Hello,

Our university laboratory studies how people run, and we want to repeat our experiments on a machine. We need a running biped driven by compressed air: two legs under a trunk that carries its own valves and controls. Its joints must give on landing. We build one a year ourselves and would like to keep parts and outside work below 20,000 euros.

It runs a few steps indoors on a dry floor, then falls into two 6 mm cords at its shoulders. One foot must take a landing of 470 N, and one cord may catch a fall of 1,200 N. Hanging at rest, it must fit a catching frame 600 mm wide and 1,450 mm high, cords aside. Two of us lift it, so it should stay under 12 kg.

With the knee bent, the thigh should swing 75 degrees forward. It should also reach 8 degrees back, 25 inward and 30 outward from plumb, and give 15 degrees either way in twist. The knee should bend 75 degrees and move at 600 degrees per second.

The laboratory supplies air at 0.9 MPa through an 8 mm hose, 24 V at no more than 4 A, and Ethernet. Both cables end in M12 plugs. Mean electrical power in a run should be 45 W. We need the pressure of each separately controlled drive, a signal when a foot is loaded, and an input for the switch of our release hook. Please leave places on the trunk for six 25 mm motion-capture balls.

The stop button must let the robot go limp, and releasing it must start nothing. Things will wear and break, so we want to change worn parts with ordinary bench tools.

Kind regards,
Laboratory engineer

**Design reasoning**

**What a landing asks of the joints**

At 12 kg the robot weighs 118 N, so a landing of 470 N is four times its weight. I take three cases from it.

- Hip, fore and aft: with the thigh 30 degrees forward and the knee 12 bent, the foot lands about 220 mm ahead of the hip. I assume that braking leans the force 6 degrees back, so that it passes 150 mm ahead: 470 × 0.15 = 70 N m. Straight up it would ask 103.
- Hip, sideways: on one leg the robot's middle lies 80 mm inward of the hip that carries it. 470 × 0.08 = 38 N m.
- Knee: the force passes about 33 mm from the axis at mid-stance, which asks 15 N m. With the foot far forward and the force along the shank, it passes about 60 mm away and asks 28 N m.

The other case is the fall. 1,200 N on 10 kg is about 12 g on everything the trunk carries.

**Muscles or cylinders**

The hip extensors need about 2,500 N on a lever of some 36 mm. At 0.9 MPa a cylinder for that needs 2,800 mm², a 60 mm bore, behind each hip. Its seals and rod guide would also add friction just where the joint should give. Six braided air muscles of 5 mm bore pull 420 N each, 2,520 N together. They weigh little and are soft by nature.

Their weakness is stroke: the pull is down to about 27% when a muscle has shortened to 77% of its length, and gone at 65%. The hip's 95 degrees take up 1.66 rad × 36 mm = 60 mm, so the muscle must be about 250 mm long. I use 256 mm and hang these muscles in the trunk, which the height limit allows and which keeps the legs light.

Each leg has 17 muscles in seven groups. One valve per muscle would mean 34 solenoids of 6 W, or 204 W, against a supply of 96 W. One valve per group makes 14, or 84 W.

**A hip that turns three ways**

Muscle pull and landing together press the hip with up to about 6 kN. A cross of hinges with a 50 mm pin span would see 6,000 × 50 / 4 = 75 N m, which is 760 MPa in a 10 mm pin. Thicker pins and forks would fill the space that the tendons need.

A 32 mm steel ball puts all three axes in one point. It runs in an acetal cup at 6,000 / 726 mm² = 8 MPa along the cup's axis, and about 10 at the ends of the swing. The cup opens forward and down, in the middle of the thigh's swing. Two printed half rings keep the ball in, and a rubber buffer on its neck meets their lobes at the end of travel.

A muscle pulling straight past a ball would lose its lever as the thigh moves. The trunk groups therefore pull 4 mm cords through fixed guides. The last one before the thigh lies 38 to 51 mm from the ball's centre.

**Knee and foot**

An ankle with its toe 100 mm ahead would need 47 N m. On a 28 mm lever that is 1,680 N, so four more muscles below the knee and more valves. I replace ankle and foot by a carbon spring blade. At 6,125 N/m it gives 77 mm under 470 N. The heel of its curve stands about 205 mm from the force, so 470 × 205 / (32 × 6² / 6) = 500 MPa, which suits unidirectional carbon. A sprint prosthesis, trimmed to 32 mm, saves the mould that a blade of our own would need.

The knee is one hinge: a 10 mm steel pin in plastic bushes. Its pulley gives the tendons a lever of about 28 mm. Rubber pads stop both ends of the travel.

**What the muscles give**

These torques are estimates, still to be tested.

- Hip extension: 90 N m at best and 72 at touch-down, against 70.
- Hip abduction: 98 at best and 50 where the leg carries the robot, against 38.
- Knee extension: 43 at best and 17 at mid-stance, against 15. At touch-down there are 13, against 28.

**A trunk of tubes and printed nylon**

The gluteal muscles pull 79 mm behind the middle of the spine: 2,520 × 79 = 199 N m. One carbon tube of 20 × 16 mm would bend at about 430 MPa from one leg alone. Four such tubes, 32 mm apart sideways and 28 mm fore and aft, carry it as a couple. Each takes 199,000 / 28 / 2 = 3,600 N from it, or 31 MPa.

The pelvis, chest and shoulder frames, thigh heads, knee forks and blade holders have slanted lugs and sockets in many directions. Milling each from solid takes many set-ups, and moulds cannot pay for one robot. Sintered PA12 needs neither, which serves the price aim. It asks for thick lugs, reamed bores where pins and bushes run, and metal inserts for small screws. Tubes are bonded and cross-pinned.

Hip balls, knee pins, guides and muscle ends are turned from bar. Headers, yokes and manifolds are sawn bar, drilled in jigs.

**Valves that vent when power goes**

Each valve is a ground steel spool in a hardened sleeve, in an aluminium body. A spring holds it with the muscle open to exhaust, and a proportional solenoid pushes it toward supply. The spring asks 5.6 N at full stroke and the solenoid gives 7 N. The spool opens 18 mm², while the M5 elbow behind it has only 2.5 mm of bore, or 4.9 mm², so the spool is not the choke. Hard on hard without a seal, it leaks a little; I accept that for low friction.

Seven valves at 35 mm pitch stand on a manifold each side. Four half-litre bottles beside them cover the peaks that the long hose cannot. A foam column in front takes a fall on the chest.

**Hoses and leads across moving hips**

Air runs in 6 mm tube. Each group's line has a tee to its own pressure sensor. The adductor's tube and the toe sensor's lead hang in loose bows that pay out as the thigh moves. The toe lead climbs the blade's front face, away from the floor. The supply hose is lashed to an eye on the pelvis, so that a tug does not reach its union.

The stop drops a relay that holds itself in and feeds the valves. Only the start button pulls it in again, and the controller keeps the valves at nil until a new run is called.

**Building and repairing it**

Pelvis, spine, chest and shoulders are bonded first, then come the valve banks. Cups are bedded in epoxy, balls closed in their rings, and thighs and shanks added. Muscles are crimped and leak-tested on the bench, then hung by loops, buckles and pins. Bottles, column, electronics case and running shorts follow.

A muscle has a right-hand thread at one end and a left-hand thread at the other, so it screws out like a turnbuckle. The cup is waxed and can be drawn from its bedding. Guides are pushed out warm.

**Check against the brief**

One change named below is not yet in the model that follows: the new touch-down, which holds up its release for running. The sum of the 24 V supply and the price must also be settled before release.

- Height: met, about 1,280 mm of 1,450 with the loose webbing ends.
- Width: met, about 500 mm of 600 with the hanging launch plug.
- Mass: met, 10 kg against 12.
- Thigh 75 forward and 8 back: met, 85 and 10. The full rise needs a bent knee, as the hamstrings cross both joints.
- Thigh 30 outward: met, about 40, where the adductor is at full length.
- Thigh 25 inward: met, 30. Past 20 the leg must pass before or behind the other, unless that one leans out as well. With both at 25 degrees they stand 160 × cos 25 = 145 mm apart, and the adductors' lugs, which reach 61 mm inward on each leg, need 122.
- Twist of 15: met, 20. Only the muscles centre it.
- Knee bend: met, 87 degrees against 75, though the hamstrings have little pull left there.
- Knee speed: 600 degrees per second draw the tendon in at about 290 mm/s. Whether the 2.5 mm elbow fills the muscles that fast has to be worked out, then tested.
- Give on landing: the air in the muscles and the blade's 77 mm provide it; how far hip and knee yield is to be measured in the cords.
- Landing of 470 N: missed at touch-down with the foot far forward. There the knee folds under a force along the shank, and the hip gives way under one straight up, 72 N m against 103. By estimate the leg holds at mid-stance. The run must therefore set the foot down nearer below the hip, close to that pose, which shortens the step. How far ahead it may still land has to be worked out for hip and knee, then tested in the cords, mid-stance first: 17 N m at the knee against 15 is a narrow estimate.
- Fall of 1,200 N: met, about 15 MPa in the shoulder's arm and 20 at its eye, while sintered PA12 breaks at about 45.
- Air at 0.9 MPa: met for the bought parts, with fittings rated 1.0 MPa and bottles 1.2; our own muscles and valves are to be tested.
- Supply: not yet shown. 84 W of valves and about 9 W of logic leave 3 of the 96 W for the relay's coil and the bench's dump valve, whose draw must be added before release. If it is more, the controller must limit how many valves open fully at once. The mean of 45 W is to be tested.
- Pressure and foot signals, hook input, cable and hose connections, six marker places: met, with 14 pressure sensors, a force film on each blade, a lead for the hook's switch, two M12 sockets, an 8 mm inlet and six 25 mm balls.
- Stop: provided for, to be tested.
- Repair with bench tools: met for knee pins, blades and muscles that are crimped beforehand; drawing a cup and pushing out a guide are to be tested.
- Price: not costed. Parts and outside work must be priced and added up against the 20,000 euros before release. Printed frames, bar stock and the bought blade serve it.

No joint has an angle sensor. The controller sets pressure, so posture is only as exact as the balance of the muscles.

design.py (build123d, millimetres) builds the pieces and their assembly, and ends with product, the parts list, where each made piece names the folder of its shop programs. Its other words: bodies: what moves as one, the first standing still; joins: how the copies of a body hold; joints: a tree, each at 0 in the pose drawn; stops: copies that meet at the end of a range; springs: their two ends; cables: drawn only; order: each copy with the way it comes from, and how far; show: about six seconds of the product at work; stands: false if it is held, hung or bolted down; slings: cloth or cord fast to two bodies; bends: pressed aside as the other moves; yearly: how many are made in a year; spec: the ratings, loads, sizes and flows of such a product; drives: what moves each axis; balances: it walks, flies, swims or balances. Part 1 of 4:

FILE: design.py
"""A running biped with 34 air muscles, ball hips, hinged knees and blade feet.

The robot faces -y and +x is its left. Heights on the trunk count from the hip centres.
The left side is described; the right side is its mirror image.
"""

import functools
import math
from collections import defaultdict
from typing import NamedTuple

from build123d import *


# ---- Skeleton and ranges
HIP_X, HIP_Z = 80, 657
THIGH, SHANK = 300, 360
SPLAY = 7  # each leg hangs this far out from plumb
PITCH_RANGE, ROLL_RANGE, YAW_RANGE, KNEE_RANGE = (-10, 85), (-30, 40), (-20, 20), (-5, 87)
LEFT, RIGHT = 1, -1
SIDES = {LEFT: "left", RIGHT: "right"}
HIP = Pos(HIP_X, 0, 0) * Rot(0, -SPLAY, 0)  # x outward along the pitch axis, z up the thigh
KNEE = HIP * Pos(0, 0, -THIGH)

# ---- Bones: carbon tube, bonded and cross-pinned in nylon sockets
TUBE_D, TUBE_BORE, TUBE_SEAT = 20, 16, 20.2
SOCKET_D, BONE_PIN_D, BONE_PIN_L, BONE_PIN_HOLE = 30, 4, 28, 4.3  # the pins are set in the tube's epoxy
SPINE_X, SPINE_Y, SPINE_FOOT, SPINE_TOP = 16, (11, 39), 40, 470  # four tubes, so that the trunk's moments are couples both ways
SPINE = [(side * SPINE_X, y) for side in SIDES for y in SPINE_Y]
SPINE_WALL, SLEEVE_WALL, COLLAR_H, SPINE_PIN_IN = 5, 3, 16, 12
THIGH_TUBE_TOP, THIGH_TUBE_FOOT = -32, -264
LAND_L, GLUE_ROOM_D, GLUE_HOLE_D = 15, 21, 3  # the chest frame fits on a reamed land at each end, and epoxy is injected between them

# ---- Hip: a steel ball on top of the thigh, in an acetal cup that opens forward and down
SOCKET_TILT = sum(PITCH_RANGE) / 2
SOCKET = HIP * Rot(-SOCKET_TILT, 0, 0)  # y backward, z into the pelvis
LEAN_STOP = SPLAY - ROLL_RANGE[0]  # each way from the thigh as it hangs
BALL_D, BALL_PLAY, BALL_FLAT = 32, 0.1, 14
NECK_D, NECK_END, NECK_FILLET, COLLAR_D, COLLAR_T = 10, 18, 2, 19.6, 3
BUFFER_FROM, BUFFER_CONE = 20, 24  # rubber round the neck's cone; its outside is a cone of this half angle from the ball's centre
STEM_D, STEM_L, STEM_CHAMFER = 15.8, 40, 1  # bonded and pinned in the thigh's tube, with the collar on the tube's end
CUP_D, CUP_DEPTH, CUP_CHAMFER, CUP_RELIEF_D, CUP_FLANGE_T, BEDDING_T = 37, 19, 6, 10, 2.5, 0.5  # the bedding takes up the print's 0.25 each way
RING_D, RING_T, RING_CHAMFER, RECESS_D = 53, 2.4, 0.5, 53.8
RING_PLAY, RING_GAP, LOBE_R = 0.3, 0.4, 28  # round the ball, and between the halves; the cup takes the load and the wear
RING_CIRCLE, RING_SCREW_TURNS, RING_SCREW_ROOM = 46, (-54, -24, 24, 54), 6.4  # in each half
RIM_R, RIM_H, DOME = 30, 18, ((27, 24), (18, 30))  # the dome, and the arch across it, carry the pull on the guides
HEAD_FOOT, HEAD_CHAMFER = -106, 2.5
WEB_PLAN, WEB_TOP, WEB_FOOT, WEB_FILLET = ((-3, -12), (36, -31), (48, -31), (48, -19), (38, -13), (0, 10)), -35, -77, 6  # carries the vastus's saddle
SADDLE_W, SADDLE_H, SADDLE_LIP, SADDLE_BACK = 16, 21, 10, 20

# ---- Tendon guides: the three trunk groups pull through them, and so keep their lever arms in every pose
GUIDE_D, GUIDE_SEAT, GUIDE_L, GUIDE_FLANGE_D, GUIDE_FLANGE_T = 16, 16.2, 12, 19, 2
GUIDE_BORE, GUIDE_BEND, GUIDE_LIP, GUIDE_LUG_R = 7, 7, 1.5, 14
GUIDE_ARM, GUIDE_OUT, GUIDE_RUN = 38, 51, 5  # from the ball, forward and outward; the cord runs straight so far each side of a throat
REAR_GUIDE_ARM = 40  # the gluteus presses its guide toward the ball, on the wall between it and the cup's recess
CLEVIS_OUT, CLEVIS_Z, CLEVIS_R, CLEVIS_W, CLEVIS_GAP, CLEVIS_BORE = 26, -86, 13, 25, 6, 8.2
CLEVIS_TURNS = {"Iliopsoas": 180, "Abductor": -90, "Gluteus": 0}  # round the thigh, from behind
CLEVIS_PIN_D, CLEVIS_PIN_L, CLEVIS_HEAD_D, CLEVIS_HEAD_H, SPLIT_PIN_HOLE, SPLIT_PIN_AT = 8, 30, 14, 3, 2, 26.5  # ISO 2341 B

# ---- Knee
PULLEY_R, RIDGE_R, HOLDER_W = 27, 29, 58
CHEEK_IN, CHEEK_OUT, CHEEK_R, CHEEK_TOP = 30.3, 42, 27, 62
BRIDGE_W, BRIDGE_FOOT, BRIDGE_TOP = 28, 31, 58
FORK_BOSS_D, FORK_BOSS_FOOT, FORK_TOP = 36, 46, 80  # it takes the adductor's 80 N m into the tube
KNEE_PIN_D, KNEE_PIN_L, KNEE_BORE, KNEE_THREAD, KNEE_HOLE, KNEE_CHAMFER = 9.97, 79, 10, 11, 14, 0.6
BUSH_D, BUSH_L, BUSH_FLANGE = 12, 15, 18
PAD_SIZE, PAD_T, PAD_Z, STOP_T = (14, 10), 3, 36, 14  # rubber stops at both ends of the travel
TENDON_PIN_D, TENDON_PIN_L, TENDON_PIN_RIDGE = 5, 60, 5.08  # ISO 8742: ridges on the middle third
FRONT_PIN, REAR_PIN = (-29, -34), (22, -21)  # the rear one keeps the hamstring's arm near 28 all through the bend
GROOVE_X, GROOVE_W = 18, 14
STOP_W, STOP_FILLET = (2 * GROOVE_X - GROOVE_W, PAD_SIZE[0]), 5  # the lug that stops the straight leg reaches from groove to groove

# ---- Blade: its back runs straight from the root, then through heel, shin and toe arcs (radius, heading at the end)
BLADE_W, BLADE_T, TOE_T = 32, 6, 3.5  # 6125 N/m in unidirectional carbon
BLADE_ROOT, BLADE_SLOPE = (49, -42), 39
BLADE_ARCS = ((80, 125), (290, 155), (190, 187))
BLADE_BOLTS, BLADE_GRIP = (12, 42), 25
BLADE_SEAT, PLATE_W, PLATE_T = 54, 28, 3
SOLE_T, FILM_T, SOLE_FROM = 3, 0.4, 136  # a landing of 470 N, toe up, rolls the contact back from 162 to 147
LEAD_X, TOE_LEAD_D, TAB_TURN, TAB_W = 8, 1.2, 1.5, 10  # the sensor's tab wraps the edge, and its lead climbs the blade's face, away from the floor
TAPE_T, TAPE_HUMP = 0.3, 4
TAPES = {"Wide lead tape": (1, 4, BLADE_W), "Narrow lead tape": (1, 1.6, BLADE_W), "Lead tape patch": (1, 1.2, 13), "Heel tape": (0, 18, BLADE_W)}  # arc, degrees of it, width on the face
LEAD_TAPES = {LEFT: (("Heel tape", 118), ("Wide lead tape", 133), ("Wide lead tape", 148), ("Narrow lead tape", 151.5)), RIGHT: (("Heel tape", 108), ("Lead tape patch", 142))}
SCOOP_W, SCOOP_L, SCOOP_DEPTH = 46, 50, 2.5  # in the holder's lower face

# ---- Muscles and tendons
STRAP_W, STRAP_T, CORD_W, TENDON_D = 12, 1.5, 4, 4
BAR_D, LUG_R, LUG_T, HEAVY_LUG_T, LUG_GAP, LUG_EASE = 14, 10, 9, 12, 13, 2  # anchor bars printed between two lugs
POST_D, POST_LUG_R, POST_LUG_T, POST_GAP = 8, 6, 4.5, 5  # the same, for the lashing of a single muscle
BRAID_T, FERRULE_T, FERRULE_PLAY, FERRULE_LEAD = 0.5, 1, 0.2, 0.4
STUD_D, STUD_L, STUD_RELIEF_D, STUD_RELIEF_L, STUD_CHAMFER = 6, 8, 4.6, 1.5, 0.7
END_GROOVE_W, END_GROOVE_DEPTH, LOCK_DEPTH, SPIGOT_CHAMFER = 1.5, 0.3, 0.5, 0.5
PAIR_PITCH, BAR_W, BAR_R = 28, 12, 2.5
HEADER_L, HEADER_H, GALLERY_Z, HEADER_THREAD, HEADER_HOLE, HEADER_SCREW_Z = 46, 16, 11.5, 8.8, 12.5, 6
YOKE_L, YOKE_H = 42, 10
SHACKLE_L, SHACKLE_H, SHACKLE_EYE_D, SHACKLE_EYE_SINK, SHACKLE_EYE_Z = 14, 26, 6, 7, 19
STIRRUP_L, STIRRUP_H, STIRRUP_BAR, STIRRUP_SLOT = 22, 16, 4, (16, 4)
FITTING_THREAD = 5.5
BUCKLE_SIZE, BUCKLE_T, BUCKLE_SLOT, BUCKLE_BAR, BUCKLE_AT = (20, 20), 2.5, (12.4, 4.5), 4, 25  # closes a hanger's eye, so far from its bar, and sets the muscle's slack
KNOT_D, KNOT_L = 9, 14
ROW_PITCH = BAR_W + 2 * STRAP_T + 0.2


class End(NamedTuple):
    """A size of muscle: the bladder's bore and wall, the air way, then the lengths of hexagon, collar and spigot."""
    name: str
    bore: float
    wall: float
    air: float
    head: float
    collar: float
    spigot: float

    @property
    def neck(self):
        return self.bore + 2 * self.wall + 2 * BRAID_T

    @property
    def flats(self):
        return self.neck + 2 * FERRULE_T

    @property
    def length(self):
        return self.head + self.collar + self.spigot


SMALL, LARGE = End("Small", 5, 0.75, 2.5, 3, 3, 9), End("Large", 8, 1, 2.8, 4, 4, 16)


class Group(NamedTuple):
    """A muscle group in the y-z plane of its frame. It hangs from origin and points at the first place of path, where its tendon runs on.
    drop: from origin to the ports' seats. angle: of the braid to the axis, at full length. greatest, length: the muscle vented, and as the pose shortens it.
    guides: what the tendon runs through, from the top. twin: the frame of a second single muscle on the same valve."""
    name: str
    end: End
    count: int
    angle: float
    greatest: float
    length: float
    frame: Location
    origin: tuple
    drop: float
    path: tuple
    guides: tuple = ()
    twin: Location = None

    @property
    def strands(self):
        return (self, self._replace(frame=self.twin)) if self.twin else (self,)

    @property
    def belly(self):
        """The braid's threads keep their length, so it swells as it shortens."""
        angle = math.radians(self.angle)
        return (self.end.bore + 2 * self.end.wall) * math.sqrt(1 - (self.length / self.greatest * math.cos(angle)) ** 2) / math.sin(angle) + 2 * BRAID_T

    @property
    def span(self):
        return self.length + 2 * self.end.length

    @property
    def rows(self):
        return (-ROW_PITCH, 0, ROW_PITCH) if self.count == 6 else (0,)

    @property
    def lean(self):
        return math.degrees(math.atan2(self.path[0][0] - self.origin[0], self.origin[1] - self.path[0][1]))

    def along(self, way, row=0):
        """The place, in the frame, that lies so far down the line of pull."""
        return Pos(0, *self.origin) * Rot(self.lean, 0, 0) * Pos(0, row, -way)


def flat(place):
    return (place.position.Y, place.position.Z)


def thigh_plane(groove, lean, pin):
    """A frame along the thigh that leans outward about a tendon's pin in the shank."""
    return KNEE * Pos(groove, 0, pin[1]) * Rot(0, lean, 0) * Pos(0, 0, THIGH - pin[1])


def trunk_group(name, end, count, angle, greatest, length, frame, origin, drop, *guides):
    return Group(name, end, count, angle, greatest, length, frame, origin, drop, (flat(frame.inverse() * guides[0] * Pos(0, 0, GUIDE_RUN)),), guides)


FRONTAL = Rot(0, 0, -90)  # a frame whose y runs outward and whose x runs forward
LOIN, FLANK = Pos(HIP_X, 0, 0) * Rot(0, -2, 0), Pos(0, 6, 0) * FRONTAL
PULLEY_LINE = PULLEY_R + STRAP_T / 2 + 0.3  # the 28 mm lever arm of the knee
OVER_KNEE = ((-PULLEY_LINE, -THIGH), (FRONT_PIN[0], FRONT_PIN[1] - THIGH))
BEHIND_KNEE = ((PULLEY_LINE, -THIGH - 3), (REAR_PIN[0], REAR_PIN[1] - THIGH))
# At 0.9 MPa and full length, less what the latex takes, a small muscle pulls 535, 420 or 375 N with a braid of 18, 20 or 21 degrees, and a large one 890 N.
# At 77% of that length 27% of the pull is left, and at 65% none.
GLUTEUS = trunk_group("Gluteus", SMALL, 6, 20, 256, 202, HIP, (104, 478), 62, SOCKET * Pos(0, REAR_GUIDE_ARM, -1))
ILIOPSOAS = trunk_group("Iliopsoas", SMALL, 2, 21, 256, 251, LOIN, (-56, 460), 52, LOIN * Pos(0, -56, 84), SOCKET * Pos(0, -GUIDE_ARM, -1) * Rot(12, 0, 0))
# The abductor leaves the pelvis, and the adductor hangs, on the pitch axis: neither twists the thigh, however far it is raised.
ABDUCTOR = trunk_group("Abductor", LARGE, 2, 21, 256, 227, FLANK, (68, 471), 52, FLANK * Pos(0, 76, 66), SOCKET * Pos(GUIDE_OUT, 0, 4))
ADDUCTOR = Group("Adductor", LARGE, 2, 21, 188, 158, HIP * FRONTAL, (-55, 0), 30, ((-51, -272),))
# The muscles of the knee fill the thigh, so that they still pull with the leg straight. The extensors' yoke and stirrup end 62 above its axis, and come down 43 as it bends.
# The vastus's header sits so low that its elbow passes outside the iliopsoas's guide as the thigh rises
VASTUS = Group("Vastus", SMALL, 2, 18, 183, 140, thigh_plane(GROOVE_X - 1, 6.5, FRONT_PIN), (-38, -57), 0, OVER_KNEE)
RECTUS = Group("Rectus", SMALL, 1, 18, 214, 171, thigh_plane(-GROOVE_X, -2.5, FRONT_PIN), (-24, 20), 42, OVER_KNEE)
# The two hamstrings pass on either side of the gluteus's tendon. They are 181 long at touch-down, 188 with the foot then under the body, and 129 at the knee's stop.
HAMSTRING = Group("Hamstring", SMALL, 1, 18, 195, 172, thigh_plane(GROOVE_X, 2.5, REAR_PIN), (26, -12), 40.5, BEHIND_KNEE, twin=thigh_plane(-GROOVE_X, -2.5, REAR_PIN))
# Each one-joint group reaches its greatest length at one end of its joint's range, and is 22 to 34% shorter at the other.
GROUPS = (ILIOPSOAS, ABDUCTOR, GLUTEUS, RECTUS, VASTUS, ADDUCTOR, HAMSTRING)  # in the order of their valves, from the top
TRUNK_GROUPS = GROUPS[:3]

# Each group's air inlet: the turn of the header about the line of pull, and of its elbow from upward. Then the side (outward, backward) from which it is hung.
INLETS = {"Iliopsoas": (0, 90), "Abductor": (0, -90), "Gluteus": (0, 0), "Rectus": (-90, 90), "Vastus": (180, -60), "Adductor": (180, 0), "Hamstring": (90, 0)}
HUNG_FROM = {"Iliopsoas": (0, -1), "Abductor": (1, 0), "Gluteus": (0, 1), "Rectus": (0, -1), "Vastus": (0, -1), "Adductor": (-1, 0), "Hamstring": (0, 1)}

# Loose, frayed ends of the tubular webbing that hangs the trunk muscles: a place that each bends toward, and its tip
HANGER_TAILS = {
    ("Gluteus", RIGHT): (((-30, 116, 530), (-65, 112, 570)), ((-24, 124, 530), (-39, 124, 577)), ((-12, 102, 545), (-26, 106, 605)), ((-8, 132, 525), (0, 130, 587)), ((-6, 96, 535), (30, 94, 572))),
    ("Gluteus", LEFT): (((126, 204, 470), (176, 120, 617)), ((20, 126, 500), (26, 146, 520)), ((24, 116, 510), (44, 122, 532))),
    ("Abductor", RIGHT): (((-150, 12, 468), (-213, 14, 522)), ((-135, 2, 468), (-168, 4, 545))),
    ("Abductor", LEFT): (((116, 2, 466), (146, -4, 533)),),
    ("Iliopsoas", RIGHT): (((-56, -74, 490), (-18, -80, 547)), ((-66, -84, 472), (-98, -84, 462))),
    ("Iliopsoas", LEFT): (((62, -66, 480), (53, -60, 500)),),
}
ADDUCTOR_TAILS = (((54, -32, -250), (54, -24, -345)), ((56, -44, -245), (78, -44, -312)))
RECTUS_TAIL = ((-44, -THIGH - 46), (-4, -THIGH - 142))

# ---- Valves: three-way proportional spool valves, seven a side
VALVE_TOP, VALVE_PITCH, VALVE_X, VALVE_BACK = 353, 35, 1, -24
VALVE_L, VALVE_H, VALVE_T = 46, 24, 22
PORT_P, PORT_A, PORT_R, PORT_D = 15, 22, 29, 4
OUTLET_D, OUTLET_THREAD = 7, 6  # M7 x 1
VALVE_SCREWS = ((PORT_P - 8, 8.5), (PORT_P + 8, -8.5))
VALVE_SINK, SEAL_D, SEAL_DEPTH = 3.2, 7.2, 0.8
BORE_D, BORE_FLOOR, BORE_END, VENT_D, COIL_VENT = 6, 2, 36, 1.5, 37.5
SLEEVE_SEAT, SLEEVE_D, SLEEVE_FROM, SLEEVE_CHAMFER, SEAT_UNREAMED = 10, 9.96, 6, 0.7, 0.5  # set in retaining compound, which also seals port from port
SLEEVE_GROOVE_W, SLEEVE_GROOVE_D, WINDOW_D = 4, 8, 3  # each port opens by a ring groove into four windows, so that the air does not press the spool sideways
NOSE_D, NOSE_L, NOSE_THREAD = 12, 6, 7
SPOOL_D, SPOOL_FROM, SPOOL_L, SPOOL_STROKE = 5.99, 11, 25, 4  # hard on hard, with no seal; it is ground last, 0.01 under the measured bore of its own sleeve
SPOOL_GROOVE, SPOOL_WAIST, SPOOL_CHAMFER = (7.7, 18.3), 3, 0.3
SPRING_D, SPRING_WIRE, SPRING_FREE, SPRING_COILS = 5.4, 0.5, 11, 5
SOLENOID_D, SOLENOID_L = 20, 30
MANIFOLD_W, MANIFOLD_T, MANIFOLD_FOOT, MANIFOLD_L = 24, 16, 121, 246
GALLERY_D, G_EIGHTH, G_PITCH, G_DEPTH, G_TAPPED = 8.8, 9.728, 0.907, 8, 11  # G1/8 ports to ISO 228
MANIFOLD_X = VALVE_X + PORT_P
VALVE_Z = [VALVE_TOP - k * VALVE_PITCH for k in range(len(GROUPS))]
GAP_Z = [z - VALVE_PITCH / 2 for z in VALVE_Z]  # under each valve
MOUNT_Z, MOUNT_X = (GAP_Z[1], GAP_Z[4]), (MANIFOLD_X - 8, MANIFOLD_X + 8)
BAND_Z, BAND_W, BAND_T = (GAP_Z[0], GAP_Z[3], GAP_Z[6]), 10, 1.5

# ---- Chest guard
GUARD_BACK, GUARD_T, GUARD_HEAD_T, GUARD_EDGE = VALVE_BACK - VALVE_T, 44, 62, 5
GUARD_L, GUARD_WEB, GUARD_HEAD_W, GUARD_FOOT_W = 377, 33, 70, 84
GUARD_NECK, GUARD_STEP, GUARD_FOOT_H = 314, 324, 16

# ---- Pelvis
WAIST_FOOT, WAIST_TOP, WAIST_WALL = 59, 71, 4
WAIST = (128, -92, 62)  # half width, front, back
ARCH_Y, ARCH_FOOT, TOWER_FOOT, TOWER_TOP = (-16, 28), 18, 33, 92
SHELF, SHELF_FROM, SHELF_T = ((-29, 24, 9), (-22, 0, 12), (22, 0, 12), (29, 24, 9), (0, REAR_GUIDE_ARM, GUIDE_LUG_R)), 4, 12
SPOKE_W, HOSE_EYE, HOSE_EYE_R, HOSE_EYE_BORE = 10, (0, 60, 83), 10, 9

# ---- Bottles and chest frame
BOTTLE_D, BOTTLE_L, BOTTLE_CAP_D, BOTTLE_CAP_L = 66, 176, 42, 27
BOTTLE_NECK_D, BOTTLE_NECK_L = 30, 22
BOTTLE_X, BOTTLE_Y, BOTTLE_FOOT = (122, 196), 16, 201
POST, POST_R = (159, 44), 9
ARM_Z, ARM_H, ARM_Y = (239, 287), 12, (35, 46)
BELT_W, BELT_T, BELT_Z = 18, 2, (203, 221, 301, 321)
BOTTLE_STRAPS = {LEFT: (0, BELT_Z[3:]), RIGHT: (1, BELT_Z[1:])}  # which bottle has straps of its own, and where
BELT_BUCKLE_L, BELT_BUCKLE_T, BELT_BUCKLE_TURN = 26, 6, 50
TAPE_Z, TAPE_W = 254, 32

# ---- Shoulder frame and case
SHOULDER_FOOT, DECK_FOOT, DECK_TOP, DECK_SIZE = 418, 485, 493, (176, 76)
DECK_WINDOW, DECK_WINDOW_X, DECK_WINDOW_Y = (22, 10), 62, (22, 50)
EYE, EYE_R, EYE_BORE, EYE_T = (162, 37, 488), 15, 14, 18  # an arm bears a fall's 1200 N on its eye at 20 MPa
CASE_SIZE, CASE_Y, CASE_WALL, LID_H, LATCH_X = (190, 84, 42), 34, 2.5, 8, 71
CASE_FLOOR = DECK_TOP + CASE_WALL
GROMMET_X, SOCKET_X, PANEL_Z = {LEFT: 42, RIGHT: 22}, (20, 42), DECK_TOP + 27  # a grommet for each leg's boards; sockets for data and power
LAUNCH_Y, END_GROMMET_HOLE, LAUNCH_PLUG_SIZE = -14, 8, (4.5, 6, 10)
LEAD_D, GROMMET_BORES = 3, ((-3, 1.8), (3, 1.8), (0, -3.4))

# ---- Boards
PCB_T, PCB_HOLE, PCB_CORNER = 1.6, 3.2, 2
COMPUTER_X, COMPUTER_SIZE, COMPUTER_HOLES = -42, (90, 60), (80, 50)
POWER_X, POWER_SIZE, POWER_HOLES = 62, (46, 60), (36, 50)
IMU_X, IMU_HOLES = 21, 28
STANDOFF_LOW, STANDOFF_HIGH = 8, 15
LEG_BOARD_SIZE, LEG_BOARD_HOLES = (134, 42), 124
SENSOR_PITCH, DRIVER_PITCH = 16, 14
SENSOR_SIZE, SENSOR_REACH, NOZZLE_D, NOZZLE_L, NOZZLE_Z = (15, 11, 9), 10, 3, 5, 7  # the nozzle takes the 4 x 2.5 tube over its whole length
# Mouths of the boards' plugs and sensors: x, y and height over the board's underside
VALVE_PLUGS = [(DRIVER_PITCH * (k - 3), 21, 4) for k in range(7)]
SENSOR_PORTS = [(SENSOR_PITCH * (k - 3), -21, NOZZLE_Z) for k in range(7)]
CONTROL_PLUG, RAIL_PLUG, BUS_PLUG, TOE_PLUG = (-14, -17, 7.6), (14, -15, 8.6), (-30, 14, 7.6), (34, 14, 7.6)
INLET_PLUG, LOGIC_PLUG, RAIL_SENSE_PLUG, LEG_PLUGS = (-3, 8, 11), (-19, -6, 7.6), (0, 25, 7.6), {LEFT: (6, -18, 8.6), RIGHT: (-6, -18, 8.6)}
BOARD_POST = Pos(114, -84, 316) * Rot(0, 0, 22)  # x to the driver board's side, -y to the boards' front edge
BOARD_POST_T, BOARD_BOSS, BRACKET_T, BRACKET_H = 8, 4, 13, 9  # under the boards, the upper arm is as thin as the post, and 4 clear of them

# ---- Marker balls and their stays
MARKER_D, PEG_D, PEG_IN = 25, 6, 10
SHOULDER_MARKER, RIB_MARKER_Z, RIB_MARKER_OUT = (106, -20, 466), 212, 34
STAY = Pos(90, -76, WAIST_TOP) * Rot(0, 0, 60) * Rot(90, 0, 0)  # x along the stay, y up, z outward
STAY_PATH, STAY_W, STAY_T = ((0, 7), (14, 7), (106, 76), (106, 123)), 12, 4
STAY_SCREWS, STAY_MARKER = ((1, 7), (12, 7)), (70, 49)

# ---- Shorts: height, half width, front, back, depth of the folds. The front lies on the header and on both muscles of the vastus.
SHORTS = ((WAIST_FOOT - 2, *WAIST, 0), (35, 143, -96, 72, 2.5), (0, 157, -93, 86, 3), (-32, 168, -84, 95, 3.5), (-80, 180, -75, 102, 3), (-125, 177, -41, 102, 1), (-175, 174, -38, 92, 2), (-230, 170, -32, 74, 2))
HEM = ((0, -192), (42, -160), (59, -116), (78, -70), (88, -42), (98, -100), (104, -125), (117, -172), (141, -218), (180, -204))  # degrees from the front, height
CLOTH_T, WAISTBAND_T, FOLDS, CROTCH_Z, CROTCH_W = 1.6, 3, 12, -175, 26
WAIST_STEP, GATHER, GATHER_L, BINDING_W, BINDING_T = 4, 1.5, 45, 8, 3  # the elastic gathers every other step; the hem is bound
WAIST_TURNS = range(0, 181, WAIST_STEP)
SIDE_SEAM, SEAM_H = 72, 1.5  # degrees from the front; the seams stand so high

UP, DOWN = (Align.CENTER, Align.CENTER, Align.MIN), (Align.CENTER, Align.CENTER, Align.MAX)
ALONG_X, ALONG_Y = Rot(0, 90, 0), Rot(90, 0, 0)  # turn z to +x, and to -y
FLIP = Rot(180, 0, 0)


# ======== Sketches that several pieces share

def polar(radius, degrees, centre=(0, 0)):
    return (centre[0] + radius * math.cos(math.radians(degrees)), centre[1] + radius * math.sin(math.radians(degrees)))


def side_plane(frame=Location(), x=0):
    """The y-z plane of a frame, moved along its x."""
    return Plane(frame * Pos(x, 0, 0) * Plane.YZ.location)


def outline(plane, points, radius=0):
    with BuildSketch(plane) as sketch:
        with BuildLine():
            Polyline(*points, close=True)
        make_face()
        if radius:
            fillet(sketch.vertices(), radius)
    return sketch.sketch


def belt_line(plane, circles, grow=0):
    """The shape that a belt takes round circles (x, y, radius), listed anticlockwise."""
    circles = [(x, y, r + grow) for x, y, r in circles]
    pairs = list(zip(circles, circles[1:] + circles[:1]))
    normals = [math.degrees(math.atan2(b[1] - a[1], b[0] - a[0]) - math.acos((a[2] - b[2]) / math.dist(a[:2], b[:2]))) for a, b in pairs]
    with BuildSketch(plane) as sketch:
        with BuildLine():
            for (a, b), normal, before in zip(pairs, normals, normals[-1:] + normals[:-1]):
                ThreePointArc(*(polar(a[2], before + (normal - before) % 360 * f, a) for f in (0, 0.5, 1)))
                Line(polar(a[2], normal, a), polar(b[2], normal, b))
        make_face()
    return sketch.sketch


def ribbon(plane, points, width, radius=6):
    """A strip of even width along a line with rounded corners."""
    with BuildSketch(plane) as sketch:
        with BuildLine():
            FilletPolyline(*points, radius=radius) if len(points) > 2 else Line(*points)
        trace(line_width=width)
    return sketch.sketch


def on_waist(turn, half_width, front, back, fold=0, grow=0):
    """A point of a full, rounded waist line, so many degrees from the front; the cloth's folds die out at the middle of the front and back."""
    turn = math.radians(turn)
    across, ahead = math.sin(turn) / half_width, math.cos(turn) / ((back - front) / 2)
    radius = (abs(across) ** 3 + abs(ahead) ** 3) ** (-1 / 3) + grow + fold * (1 - math.cos(FOLDS * turn + fold)) / 2 * math.sin(turn)
    return (round(radius * math.sin(turn), 6), (front + back) / 2 - radius * math.cos(turn))


def waist_strip():
    """The left half of the waist hoop."""
    inside, outside = ([on_waist(turn, *WAIST, grow=grow) for turn in WAIST_TURNS] for grow in (-WAIST_WALL, 0))
    with BuildSketch(Plane.XY.offset(WAIST_FOOT)) as sketch:
        with BuildLine():
            Spline(*inside, tangents=((1, 0), (-1, 0)))
            Spline(*outside, tangents=((1, 0), (-1, 0)))
            Line(inside[0], outside[0])
            Line(inside[-1], outside[-1])
        make_face()
    return sketch.sketch


def anchor(frame, bars, lug_line, thickness=LUG_T, gap=LUG_GAP, bar_d=BAR_D, ease=0):
    """Two lugs, shaped like a belt round lug_line, with bars between them that a strap or cord is looped round.
    ease: the radius of their inner edges, where a cord leaves at a slant."""
    with BuildPart() as part:
        for x in (gap / 2, -gap / 2 - thickness):
            extrude(belt_line(side_plane(frame, x), lug_line), amount=thickness)
        if ease:
            across = Axis(frame * ALONG_X)
            fillet(part.faces().filter_by(across).sort_by(across)[1:3].edges(), ease)
        if bars:
            with Locations(*(frame * Pos(0, *bar) * ALONG_X for bar in bars)):
                Cylinder(bar_d / 2, gap + thickness)
    return part.part


def insert_hole(place):
    """Hole for a heat-set insert M3 x 6 in the face at place."""
    with BuildPart() as hole:
        with Locations(place):
            Cylinder(2, 8, align=DOWN)
    return hole.part


# ======== Trunk

RING_HALVES = (Rot(0, 0, 0), Rot(0, 0, 180))
HALF_RING_HOLES = [polar(RING_CIRCLE / 2, turn) for turn in RING_SCREW_TURNS]
RING_HOLES = [(way * x, way * y) for way in (1, -1) for x, y in HALF_RING_HOLES]
SOCKET_FACE = SOCKET * FLIP
CASE_POSTS = [(x + i * holes[0] / 2, CASE_Y + j * holes[1] / 2) for x, holes in ((COMPUTER_X, COMPUTER_HOLES), (POWER_X, POWER_HOLES)) for i in (-1, 1) for j in (-1, 1)]
IMU_POSTS = [(IMU_X, CASE_Y + j * IMU_HOLES / 2) for j in (-1, 1)]


GUIDE_SEAT_FROM = GUIDE_FLANGE_T - GUIDE_L / 2


def guide_lug(guide, root):
    """The ear that holds a guide; root is the circle (x, y, radius) by which it grows out of the pelvis."""
    with BuildPart() as lug:
        extrude(belt_line(Plane(guide * Pos(0, 0, GUIDE_SEAT_FROM)), [(0, 0, GUIDE_LUG_R), root]), amount=GUIDE_L - GUIDE_FLANGE_T)
    return lug.part


def cup_back(grow=0):
    """Radius and depth of the cup behind its flange, or of the pocket that it is bedded in."""
    r, depth = CUP_D / 2 + grow, CUP_DEPTH + grow
    return [(r, CUP_FLANGE_T), (r, depth - CUP_CHAMFER), (r - CUP_CHAMFER, depth), (0, depth)]


def spine_block(z, wall=SPINE_WALL):
    """The section that holds all four tubes."""
    with BuildSketch(Plane.XY.offset(z)) as sketch:
        with Locations((0, sum(SPINE_Y) / 2)):
            RectangleRounded(2 * SPINE_X + TUBE_D + 2 * wall, SPINE_Y[1] - SPINE_Y[0] + TUBE_D + 2 * wall, TUBE_D / 2)
    return sketch.sketch


@functools.cache
def make_pelvis():
    """An arch between the two hip sockets, with the spine's tower on it and a waist hoop on spokes that carry the upper guides"""
    (loin, front), (flank, outer), (rear,) = (group.guides for group in TRUNK_GROUPS)
    with BuildPart() as pelvis:
        arch = [(0, ARCH_FOOT), (52, ARCH_FOOT), (62, 8), (106, 18), (106, 24), (65, 48), (63, WAIST_TOP), (0, WAIST_TOP)]
        extrude(outline(Plane.XZ.offset(-ARCH_Y[1]), arch), amount=ARCH_Y[1] - ARCH_Y[0], dir=(0, -1, 0))
        revolve(outline(Plane(SOCKET * Plane.XZ.location), [(0, -RING_T), (RIM_R, -RING_T), (RIM_R, RIM_H), *DOME, (0, DOME[-1][1])]), Axis(SOCKET))
        for guide, root in ((rear, (0, -24, 21)), (front, (0, 16, 17)), (outer, (-30, 0, 19)), (flank, (0, -24, 19)), (loin, (-5, 8, 12))):
            add(guide_lug(guide, root))
        add(anchor(HIP * Pos(ADDUCTOR.origin[0], 0, 0), [(0, 0)], [(0, 0, LUG_R), (7, 32, 19)], LUG_T, 2 * CORD_W + 1, ease=LUG_EASE))
        with Locations((0, 0, -LUG_R)):  # a strut between the adductors' inner lugs
            Box(HIP_X + ADDUCTOR.origin[0] - LUG_T, BAR_D, ARCH_FOOT + LUG_R, align=(Align.MIN, Align.CENTER, Align.MIN))
        # a shelf behind the socket, which carries the hamstrings' posts and backs the gluteus's guide; the cords pass in slots
        extrude(belt_line(Plane(SOCKET * Pos(0, 0, SHELF_FROM)), SHELF), amount=SHELF_T)
        with Locations(rear * Rot(SOCKET_TILT - 8, 0, 0)):
            Cylinder(TENDON_D + 1, 4 * SHELF_T, align=UP, mode=Mode.SUBTRACT)
        with Locations(*(strand.frame * Pos(0, *strand.origin) * ALONG_X for strand in HAMSTRING.strands)):
            Cylinder(POST_D / 2 + 2 * STRAP_T, POST_GAP, mode=Mode.SUBTRACT)
        for strand, root in ((RECTUS, (-10, 32, 11)), *((strand, (21, 0, 7)) for strand in HAMSTRING.strands)):
            add(anchor(strand.frame, [strand.origin], [(*strand.origin, POST_LUG_R), root], POST_LUG_T, POST_GAP, POST_D))
        extrude(waist_strip(), amount=WAIST_TOP - WAIST_FOOT, dir=(0, 0, 1))
        # spokes: to the front under the guard, to the back, to the flank, and slanting to the stay's pad
        extrude(outline(Plane.YZ, [(WAIST[1] + 2, WAIST_FOOT), (ARCH_Y[0] + 2, 44), (WAIST[2] - 2, 44), (WAIST[2] - 2, WAIST_TOP), (WAIST[1] + 2, WAIST_TOP)]), amount=6)
        with Locations((0, WAIST[1] + 3, WAIST_TOP)):
            Box(GUARD_FOOT_W / 2, 26, 5, align=(Align.MIN, Align.MIN, Align.MAX))
        with Locations((flank.position.X, flank.position.Y, WAIST_TOP)):
            Box(WAIST[0] - WAIST_WALL / 2 - flank.position.X, SPOKE_W, 8, align=(Align.MIN, Align.CENTER, Align.MAX))
        slant = Plane((loin.position.X, loin.position.Y, 0), (-27, 42, 0), (42, 27, 0))
        extrude(outline(slant, [(-20, WAIST_FOOT + 1), (-20, 78), (-12, 88), (14, 88), (54, WAIST_TOP - 1), (54, 36), (14, 64)]), amount=SPOKE_W / 2 + 1, both=True)
        with Locations(STAY * Pos(-5, -6, 0)):
            Box(23, 19, 10, align=(Align.MIN, Align.MIN, Align.MAX))
        for hole in STAY_SCREWS:
            add(insert_hole(STAY * Pos(*hole)), mode=Mode.SUBTRACT)
        for guide in (loin, front, flank, outer, rear):
            with Locations(guide * Pos(0, 0, GUIDE_SEAT_FROM)):
                Cylinder(GUIDE_SEAT / 2, GUIDE_L + 4, align=UP, mode=Mode.SUBTRACT)
                Cone(GUIDE_SEAT / 2 + 0.5, GUIDE_SEAT / 2, 0.5, align=UP, mode=Mode.SUBTRACT)
                Cylinder(GUIDE_FLANGE_D / 2 + 0.5, 2 * GUIDE_L, align=DOWN, mode=Mode.SUBTRACT)
        lead = RECESS_D / 2 + RING_CHAMFER
        hollow = [(0, -GUIDE_L), (lead, -GUIDE_L), (lead, -RING_T), (RECESS_D / 2, RING_CHAMFER - RING_T), (RECESS_D / 2, CUP_FLANGE_T), *cup_back(BEDDING_T)]
        revolve(outline(Plane(SOCKET * Plane.XZ.location), hollow), Axis(SOCKET), mode=Mode.SUBTRACT)
        for hole in RING_HOLES:
            add(insert_hole(SOCKET_FACE * Pos(*hole, -CUP_FLANGE_T)), mode=Mode.SUBTRACT)
        mirror(about=Plane.YZ)
        with Locations(Pos(HOSE_EYE) * ALONG_X):  # the compressor's hose is lashed here, so that no tug reaches the inlet union
            Cylinder(HOSE_EYE_R, SPOKE_W)
            Cylinder(HOSE_EYE_BORE / 2, SPOKE_W, mode=Mode.SUBTRACT)
        extrude(spine_block(TOWER_FOOT), amount=TOWER_TOP - TOWER_FOOT)
        gusset = [(ARCH_Y[1] - 2, ARCH_FOOT), (ARCH_Y[1], ARCH_FOOT), (SPINE_Y[1] + TUBE_D / 2, TOWER_FOOT), (ARCH_Y[1] - 2, TOWER_FOOT)]
        extrude(outline(Plane.YZ, gusset), amount=SPINE_X + SPINE_WALL, both=True)
        with Locations(*((*at, TOWER_TOP) for at in SPINE)):
            CounterSinkHole(TUBE_SEAT / 2, TUBE_SEAT / 2 + 0.8, TOWER_TOP - SPINE_FOOT, 90)
        with Locations(*spine_pins(0)):
            Cylinder(BONE_PIN_HOLE / 2, BONE_PIN_L + 3, mode=Mode.SUBTRACT)
    return pelvis.part


CHEST_FOOT, CHEST_TOP = MOUNT_Z[1] - COLLAR_H / 2, MOUNT_Z[0] + COLLAR_H / 2
SPINE_PIN_Z = (TOWER_TOP - SPINE_PIN_IN, CHEST_FOOT + 3, SHOULDER_FOOT + SPINE_PIN_IN)


def spine_pins(level):
    """The middle of each tube's cross pin, with z outward."""
    return [Pos(x, y, SPINE_PIN_Z[level]) * Rot(0, math.copysign(90, x), 0) for x, y in SPINE]


def bone(length, pins):
    with BuildPart() as tube:
        Cylinder(TUBE_D / 2, length, align=UP)
        Cylinder(TUBE_BORE / 2, length, align=UP, mode=Mode.SUBTRACT)
        with Locations(*(Pos(0, 0, z) * ALONG_X for z in pins)):
            Cylinder(BONE_PIN_HOLE / 2, SOCKET_D, mode=Mode.SUBTRACT)
    return tube.part


def make_spine_tube():
    return bone(SPINE_TOP - SPINE_FOOT, [z - SPINE_FOOT for z in SPINE_PIN_Z])


@functools.cache
def make_chest_frame():
    """Four sleeves between two collars, which sit on cross pins of the spine; with pads for the manifolds, and two arms a side that cradle the bottles"""
    foot, top = CHEST_FOOT, CHEST_TOP
    pad_front = VALVE_BACK + MANIFOLD_T
    with BuildPart() as chest:
        for z in ARM_Z:
            plan = [(0, ARM_Y[0]), (100, ARM_Y[0]), (POST[0], 30), (182, 40), (182, 52), (POST[0], 58), (104, 58), (84, ARM_Y[1]), (0, ARM_Y[1])]
            extrude(outline(Plane.XY.offset(z), plan), amount=ARM_H, dir=(0, 0, 1))
        with Locations(*((x, BOTTLE_Y, BOTTLE_FOOT) for x in BOTTLE_X)):
            Cylinder(BOTTLE_D / 2, BOTTLE_L, align=UP, mode=Mode.SUBTRACT)
        with Locations((*POST, BELT_Z[0] - 2)):
            Cylinder(POST_R, BELT_Z[-1] + BELT_W - BELT_Z[0] + 4, align=UP)
        for z in MOUNT_Z:
            extrude(outline(Plane.XY.offset(z), [(0, pad_front), (MANIFOLD_X + MANIFOLD_W / 2, pad_front), (MANIFOLD_X + MANIFOLD_W / 2, SPINE_Y[0]), (0, SPINE_Y[0])]), amount=COLLAR_H / 2, both=True)
        mirror(about=Plane.YZ)
        for z in MOUNT_Z:
            extrude(spine_block(z, SLEEVE_WALL + 1), amount=COLLAR_H / 2, both=True)
        with Locations(*((*at, foot) for at in SPINE)):
            Cylinder(TUBE_D / 2 + SLEEVE_WALL, top - foot, align=UP)
        for (x, y), pin in zip(SPINE, spine_pins(1)):
            with Locations(Pos(x, y, foot) * FLIP):
                CounterSinkHole(TUBE_SEAT / 2, TUBE_SEAT / 2 + 0.8, top - foot, 90)
            with Locations((x, y, (foot + top) / 2)):
                Cylinder(GLUE_ROOM_D / 2, top - foot - 2 * LAND_L, mode=Mode.SUBTRACT)
            with Locations(*(Pos(0, 0, z - SPINE_PIN_Z[1]) * pin for z in (foot + LAND_L + 6, top - LAND_L - 9))):
                Cylinder(GLUE_HOLE_D / 2, TUBE_D, align=UP, mode=Mode.SUBTRACT)
        with BuildSketch(Plane.YZ):
            with Locations(*((y, SPINE_PIN_Z[1] + BONE_PIN_D / 2) for y in SPINE_Y)):
                SlotOverall(3 * BONE_PIN_D, BONE_PIN_HOLE, 90, align=(Align.MAX, Align.CENTER))
        extrude(amount=SPINE_X + BONE_PIN_L / 2 + 1, both=True, mode=Mode.SUBTRACT)
        for place in (Pos(side * x, pad_front, z) * ALONG_Y for side in SIDES for x in MOUNT_X for z in MOUNT_Z):
            add(insert_hole(place), mode=Mode.SUBTRACT)
    return chest.part


@functools.cache
def make_shoulder_frame():
    """The deck under the case, with the anchors of the three trunk groups a side and an arm for each cord."""
    with BuildPart() as frame:
        extrude(outline(Plane.XZ.offset(-EYE[1]), [(0, SHOULDER_FOOT + 2), (100, DECK_FOOT - 36), (EYE[0], EYE[2] - 14), (EYE[0], EYE[2] + 3), (104, DECK_TOP - 2), (0, DECK_TOP - 2)]), amount=EYE_T / 2, both=True)
        with Locations(Pos(EYE) * ALONG_Y):
            Cylinder(EYE_R, EYE_T)
            Cylinder(EYE_BORE / 2, EYE_T, mode=Mode.SUBTRACT)
        fillet(frame.edges().filter_by(GeomType.CIRCLE).sort_by(SortBy.RADIUS)[:2], 3)
        add(anchor(ABDUCTOR.frame, [ABDUCTOR.origin], [(10, 444, 6), (*ABDUCTOR.origin, LUG_R + 2), (83, 487, 3), (10, 487, 4)], HEAVY_LUG_T))
        add(anchor(ILIOPSOAS.frame, [ILIOPSOAS.origin], [(*ILIOPSOAS.origin, LUG_R), (-8, 456, 4), (-6, 487, 4), (-18, 487, 4)]))
        extrude(outline(Plane((6, 2, 0), (50, -42, 0), (-42, -50, 0)), [(0, 441), (64, 455), (64, 478), (30, DECK_TOP - 2), (0, DECK_TOP - 2)]), amount=7, both=True)  # brace
        add(anchor(GLUTEUS.frame, [GLUTEUS.origin], [(52, 432, 6), (*GLUTEUS.origin, LUG_R + 1), (74, 486, 6), (52, 485, 4)], HEAVY_LUG_T))
        extrude(outline(Plane.YZ, [(44, SHOULDER_FOOT + 6), (56, SHOULDER_FOOT + 6), (64, 434), (64, 470), (72, DECK_FOOT), (44, DECK_FOOT)]), amount=47, dir=(1, 0, 0))
        extrude(outline(Plane.YZ, [(70, 456), (100, 474), (100, 484), (70, DECK_TOP)]), amount=8, dir=(1, 0, 0))  # joins the two inner lugs
        extrude(ribbon(Plane.XY.offset(SHOULDER_MARKER[2]), [(76, SHOULDER_MARKER[1]), (SHOULDER_MARKER[0] - MARKER_D / 2, SHOULDER_MARKER[1])], 9), amount=4.5, both=True)
        with Locations(Pos(SHOULDER_MARKER) * ALONG_X * Pos(0, 0, -MARKER_D / 2)):
            Cylinder(PEG_D / 2, PEG_IN, align=UP)
        mirror(about=Plane.YZ)
        with BuildSketch(Plane.XY.offset(DECK_FOOT)):
            with Locations((0, CASE_Y)):
                RectangleRounded(*DECK_SIZE, 6)
            with Locations(*((side * DECK_WINDOW_X, y) for side in SIDES for y in DECK_WINDOW_Y)):
                RectangleRounded(*DECK_WINDOW, 4, mode=Mode.SUBTRACT)
        extrude(amount=DECK_TOP - DECK_FOOT)
        extrude(spine_block(SHOULDER_FOOT), amount=DECK_FOOT - SHOULDER_FOOT)
        with Locations(*(Pos(*at, SHOULDER_FOOT) * FLIP for at in SPINE)):
            CounterSinkHole(TUBE_SEAT / 2, TUBE_SEAT / 2 + 0.8, SPINE_TOP - SHOULDER_FOOT, 90)
        with Locations(*spine_pins(2)):
            Cylinder(BONE_PIN_HOLE / 2, 2 * BONE_PIN_L + 4, mode=Mode.SUBTRACT)
        with Locations(*((x, y, DECK_TOP) for x, y in CASE_POSTS + IMU_POSTS)):
            Cylinder(2, DECK_TOP - DECK_FOOT, align=DOWN, mode=Mode.SUBTRACT)
    return frame.part


def guard_outline():
    """The guard from the front: a flared foot, a narrow web and a square head."""
    web, head, foot = GUARD_WEB / 2, GUARD_HEAD_W / 2, GUARD_FOOT_W / 2
    half = [(foot, 0, 6), (foot, GUARD_FOOT_H, 6), (web, GUARD_FOOT_H, 16), (web, GUARD_NECK, 10), (head, GUARD_NECK, 6), (head, GUARD_L, 10)]
    corners = half + [(-x, y, r) for x, y, r in reversed(half)]
    with BuildSketch() as sketch:
        Polygon(*((x, y) for x, y, _ in corners), align=None)
        for x, y, r in corners:
            fillet(sketch.vertices().sort_by_distance((x, y, 0))[0], r)
    return sketch.sketch


def make_chest_guard():
    """Foam column in front of the valves. Its back lies on them at z = 0; the head reaches further back."""
    with BuildPart() as guard:
        extrude(guard_outline(), amount=GUARD_T)
        extrude(guard_outline(), amount=GUARD_T - GUARD_HEAD_T)
        fillet(guard.faces().sort_by(Axis.Z)[-1].edges(), GUARD_EDGE)
        with Locations((0, GUARD_STEP, 0)):
            Box(2 * GUARD_FOOT_W, GUARD_L, GUARD_HEAD_T, align=(Align.CENTER, Align.MAX, Align.MAX), mode=Mode.SUBTRACT)
    return guard.part


def belt(circles, width, thickness, buckle=None):
    with BuildPart() as band:
        extrude(belt_line(Plane.XY, circles, thickness), amount=width)
        if buckle:
            with BuildSketch(side_plane(buckle * Pos(0, 0, width / 2), -1)):
                RectangleRounded(BELT_BUCKLE_L, width, 3)
                with GridLocations(BELT_BUCKLE_L / 2 - 1, 0, 2, 1):
                    RectangleRounded(BELT_BUCKLE_L / 4, width - 4, 1.5, mode=Mode.SUBTRACT)
            extrude(amount=BELT_BUCKLE_T)
        extrude(belt_line(Plane.XY, circles), amount=width, mode=Mode.SUBTRACT)
    return band.part


def make_guard_band():
    web, front = GUARD_WEB / 2 - GUARD_EDGE, GUARD_BACK - GUARD_T + GUARD_EDGE
    edge = MANIFOLD_X + MANIFOLD_W / 2
    half = [(web, front, GUARD_EDGE), (edge - 0.35, VALVE_BACK + 0.1, 0.4), (edge - 0.28, VALVE_BACK + MANIFOLD_T - 0.28, 0.4)]
    return belt(half + [(-x, y, r) for x, y, r in reversed(half)], BAND_W, BAND_T)


BOTTLE_PITCH = BOTTLE_X[1] - BOTTLE_X[0]
POST_BEHIND = POST[1] - BOTTLE_Y
PAIR_LINE = [(-BOTTLE_PITCH / 2, 0, BOTTLE_D / 2), (BOTTLE_PITCH / 2, 0, BOTTLE_D / 2), (0, POST_BEHIND, POST_R)]


def make_cluster_strap():
    return belt(PAIR_LINE, BELT_W - 1, BELT_T)


def make_cluster_tape():
    return belt(PAIR_LINE, TAPE_W, 0.4)


def make_bottle_strap():
    """Round one bottle and the post, which lies toward -x; the buckle faces forward."""
    post = math.hypot(BOTTLE_PITCH / 2, POST_BEHIND)
    return belt([(0, 0, BOTTLE_D / 2), (-post, 0, POST_R)], BELT_W - 1, BELT_T, Rot(0, 0, BELT_BUCKLE_TURN) * Pos(BOTTLE_D / 2, 0, 0))


def make_bottle():
    """Aluminium air bottle with a G1/8 port in its base."""
    r, neck, wall = BOTTLE_D / 2, BOTTLE_NECK_D / 2, 1.2
    with BuildPart() as bottle:
        for inset, foot, mode in ((0, 0, Mode.ADD), (wall, 3, Mode.SUBTRACT)):
            with BuildSketch(Plane.XZ):
                with BuildLine():
                    FilletPolyline((0, foot), (r - inset, foot), (r - inset, BOTTLE_L - 30), radius=3)
                    Spline((r - inset, BOTTLE_L - 30), (neck - inset, BOTTLE_L - inset), tangents=((0, 1), (-1, 0.35)))
                    Polyline((neck - inset, BOTTLE_L - inset), (neck - inset, BOTTLE_L + BOTTLE_NECK_L), (0, BOTTLE_L + BOTTLE_NECK_L), (0, foot))
                make_face()
            revolve(axis=Axis.Z, mode=mode)
        Cylinder(9, G_DEPTH, align=UP)
        Cylinder(G_EIGHTH / 2, G_DEPTH, align=UP, mode=Mode.SUBTRACT)
    return bottle.part


def make_bottle_cap():
    with BuildPart() as cap:
        Cylinder(BOTTLE_CAP_D / 2, BOTTLE_CAP_L, align=UP)
        fillet(cap.edges().sort_by(Axis.Z)[-1], 2)
        Cylinder(BOTTLE_NECK_D / 2, BOTTLE_NECK_L, align=UP, mode=Mode.SUBTRACT)
    return cap.part


BOARD_BOLTS = [BOARD_POST * Pos(0, 0, j * LEG_BOARD_HOLES / 2) * ALONG_X for j in (-1, 1)]
RIB_MARKER = BOARD_POST * Pos(0, -RIB_MARKER_OUT, RIB_MARKER_Z - BOARD_POST.position.Z) * ALONG_Y

@functools.cache
def make_left_board_bracket():
    """Two arms from the manifold to a post that has a board on each face and a marker at its foot."""
    post, y = BOARD_POST.position, VALVE_BACK - BRACKET_T / 2
    elbow = (post.X - (y - post.Y) * math.tan(math.radians(BOARD_POST.orientation.Z)), y)
    with BuildPart() as bracket:
        for z in MOUNT_Z:
            extrude(ribbon(Plane.XY.offset(z), [(MANIFOLD_X - MANIFOLD_W / 2, y), elbow, (post.X, post.Y)], BRACKET_T, 12), amount=BRACKET_H / 2, both=True)
        with Locations(*(BOARD_POST * Pos(way * BOARD_POST_T, 0, 0) for way in (-1, 1))):
            Box(BOARD_POST_T, LEG_BOARD_SIZE[1] + 2, LEG_BOARD_SIZE[0], mode=Mode.SUBTRACT)
        foot = MOUNT_Z[1] - BRACKET_H / 2 - post.Z
        with Locations(BOARD_POST * Pos(0, 0, foot)):
            Box(BOARD_POST_T, 14, LEG_BOARD_SIZE[0] / 2 - foot, align=UP)
        with Locations(*BOARD_BOLTS):
            Cylinder(3.5, BOARD_POST_T + 2 * BOARD_BOSS)
            Cylinder(1.7, BOARD_POST_T + 2 * BOARD_BOSS, mode=Mode.SUBTRACT)
        with Locations(RIB_MARKER * Pos(0, 0, -MARKER_D / 2)):
            Cylinder(4, RIB_MARKER_OUT - MARKER_D / 2 - 4, align=DOWN)
            Cylinder(PEG_D / 2, PEG_IN, align=UP)
        with Locations(*(Pos(x, y, z) * ALONG_Y for x in MOUNT_X for z in MOUNT_Z)):
            Cylinder(1.7, BRACKET_T, mode=Mode.SUBTRACT)
    return bracket.part


def mirrored(shape):
    with BuildPart() as part:
        add(shape)
        mirror(about=Plane.YZ, mode=Mode.REPLACE)
    return part.part


def make_right_board_bracket():
    return mirrored(make_left_board_bracket())


def stay_outline():
    with BuildSketch() as sketch:
        add(ribbon(Plane.XY, STAY_PATH, STAY_W, 14))
        with Locations(STAY_PATH[0], STAY_PATH[-1]):
            Circle(STAY_W / 2)
        with Locations(*STAY_SCREWS, STAY_MARKER):
            Circle(1.7, mode=Mode.SUBTRACT)
    return sketch.sketch


def make_marker_stay():
    with BuildPart() as stay:
        extrude(stay_outline(), amount=STAY_T, dir=(0, 0, 1))
    return stay.part


def marker(bore):
    """A motion-capture ball that stands on a small flat."""
    with BuildPart() as ball:
        with Locations((0, 0, MARKER_D / 2 - 1)):
            Sphere(MARKER_D / 2)
        split(bisect_by=Plane.XY)
        Cylinder(bore / 2, PEG_IN + 0.5, align=UP, mode=Mode.SUBTRACT)
    return ball.part


# ======== Hip

SOCKET_R = (BALL_D + BALL_PLAY) / 2
STEM_FROM = -THIGH_TUBE_TOP
THIGH_PIN_Z = (THIGH_TUBE_TOP - STEM_L / 2, (THIGH_TUBE_FOOT + FORK_TOP - THIGH) / 2)


def ball_section():
    """z runs from the ball's centre down the thigh."""
    rim, stem, tip = math.sqrt(BALL_D ** 2 / 4 - BALL_FLAT ** 2), STEM_D / 2, STEM_FROM + STEM_L
    with BuildSketch(Plane.XZ) as sketch:
        with BuildLine():
            ThreePointArc((0, -BALL_D / 2), (BALL_D / 2, 0), (rim, BALL_FLAT))
            Polyline((rim, BALL_FLAT), (NECK_D / 2, BALL_FLAT), (NECK_D / 2, NECK_END), (COLLAR_D / 2, STEM_FROM - COLLAR_T), (COLLAR_D / 2, STEM_FROM),
                     (stem, STEM_FROM), (stem, tip - STEM_CHAMFER), (stem - STEM_CHAMFER, tip), (0, tip), (0, -BALL_D / 2))
        make_face()
        for corner, radius in (((NECK_D / 2, BALL_FLAT), NECK_FILLET), ((NECK_D / 2, NECK_END), 3 * NECK_FILLET)):
            fillet(sketch.vertices().sort_by_distance((*corner, 0))[0], radius)
    return sketch.sketch


def make_hip_ball():
    """The thigh's load runs along the neck; the tendons' side pull, 600 N at most, bends it to 190 MPa."""
    with BuildPart() as ball:
        revolve(ball_section(), Axis.Z)
        with Locations(Pos(0, 0, -THIGH_PIN_Z[0]) * ALONG_Y):
            Cylinder(BONE_PIN_HOLE / 2, TUBE_D, mode=Mode.SUBTRACT)
    return ball.part


def make_neck_buffer():
    """It meets the ring's lobes at the ends of the hip's travel, so that no steel strikes them"""
    end, slope = STEM_FROM - COLLAR_T, math.tan(math.radians(BUFFER_CONE))
    start = NECK_D / 2 + (COLLAR_D - NECK_D) / 2 * (BUFFER_FROM - NECK_END) / (end - NECK_END)
    with BuildPart() as buffer:
        revolve(outline(Plane.XZ, [(start, BUFFER_FROM), (slope * BUFFER_FROM, BUFFER_FROM), (slope * end, end), (COLLAR_D / 2, end)]), Axis.Z)
    return buffer.part


def make_socket_cup():
    """The ring's screws pass through its flange, and so key and clamp it"""
    with BuildPart() as cup:
        revolve(outline(Plane.XZ, [(r, -z) for r, z in ((0, 0), (RING_D / 2, 0), (RING_D / 2, CUP_FLANGE_T), *cup_back())]), Axis.Z)
        Sphere(SOCKET_R, mode=Mode.SUBTRACT)
        Cylinder(CUP_RELIEF_D / 2, CUP_DEPTH, align=DOWN, mode=Mode.SUBTRACT)  # the pole carries no load
        with Locations(*RING_HOLES):
            Hole(1.7)
    return cup.part


def make_cup_bedding():
    """Epoxy between the printed pocket and the cup, which is waxed so that it can be drawn and changed"""
    with BuildPart() as bedding:
        revolve(outline(Plane.XZ, [(r, -z) for r, z in (*cup_back(BEDDING_T), *cup_back()[::-1])]), Axis.Z)
    return bedding.part


def make_socket_half_ring():
    """Two of these keep the ball in, and come off it sideways. The lobe on x stops the lean, and the two on y stop the tilt"""
    tilt = (PITCH_RANGE[1] - PITCH_RANGE[0]) / 2
    lobes = [(ALONG_X, 90 - LEAN_STOP)] + [(Rot(way * (90 + tilt), 0, 0), 90) for way in (-1, 1)]  # the axis of each, and how far the stem keeps from it
    with BuildSketch() as plan:
        Circle(RING_D / 2)
        Circle(NECK_D / 2, mode=Mode.SUBTRACT)
        split(bisect_by=Plane.YZ.offset(RING_GAP / 2))
    with BuildPart() as half:
        extrude(plan.sketch, amount=RING_T)
        for axis, clear in lobes:
            with BuildPart():
                with BuildSketch(Plane(axis * Plane.XZ.location)):
                    with BuildLine():
                        arcs = [CenterArc((0, 0), r, 90, BUFFER_CONE - clear) for r in (BALL_FLAT, LOBE_R)]
                        for end in (0, 1):
                            Line(arcs[0] @ end, arcs[1] @ end)
                    make_face()
                revolve(axis=Axis(axis))
                extrude(plan.sketch, amount=LOBE_R, mode=Mode.INTERSECT)
        Sphere(BALL_D / 2 + RING_PLAY, rotation=(90, 0, 0), mode=Mode.SUBTRACT)
        with BuildSketch(Plane.XY.offset(RING_T)):
            with Locations(*(Rot(0, 0, turn) * Pos(RING_CIRCLE / 2 - RING_SCREW_ROOM / 2, 0) for turn in RING_SCREW_TURNS)):
                SlotOverall(2 * RING_SCREW_ROOM, RING_SCREW_ROOM, align=(Align.MIN, Align.CENTER))
        extrude(amount=LOBE_R, mode=Mode.SUBTRACT)
        with Locations(*((*hole, RING_T) for hole in HALF_RING_HOLES)):
            Hole(1.7)
    return half.part


def guide_section():
    end, mouth = GUIDE_L / 2, GUIDE_BORE / 2 + GUIDE_BEND - math.sqrt(GUIDE_BEND ** 2 - GUIDE_L ** 2 / 4)
    with BuildSketch(Plane.XZ) as sketch:
        with BuildLine():
            ThreePointArc((mouth, end), (GUIDE_BORE / 2, 0), (mouth, -end))
            Polyline((mouth, -end), (GUIDE_FLANGE_D / 2, -end), (GUIDE_FLANGE_D / 2, GUIDE_SEAT_FROM), (GUIDE_D / 2, GUIDE_SEAT_FROM), (GUIDE_D / 2, end), (mouth, end))
        make_face()
        fillet(sketch.vertices().group_by(Axis.X)[0], GUIDE_LIP)
    return sketch.sketch


def make_tendon_guide():
    """A polished, hard-anodised fairlead with a bell mouth at each end. It is glued in, and pushed out warm when worn."""
    with BuildPart() as guide:
        revolve(guide_section(), Axis.Z)
    return guide.part


# ======== Thigh, knee and blade

def clevis(group):
    """Where a trunk group's tendon ends on the thigh: x runs along the pin, y away from the tube."""
    return Rot(0, 0, CLEVIS_TURNS[group.name]) * Pos(0, CLEVIS_OUT, CLEVIS_Z)


SADDLE = HIP.inverse() * VASTUS.frame * VASTUS.along(0)  # under the middle of the vastus's header
SADDLE_INSERT = SADDLE * Pos(0, BAR_W / 2, HEADER_SCREW_Z) * ALONG_Y
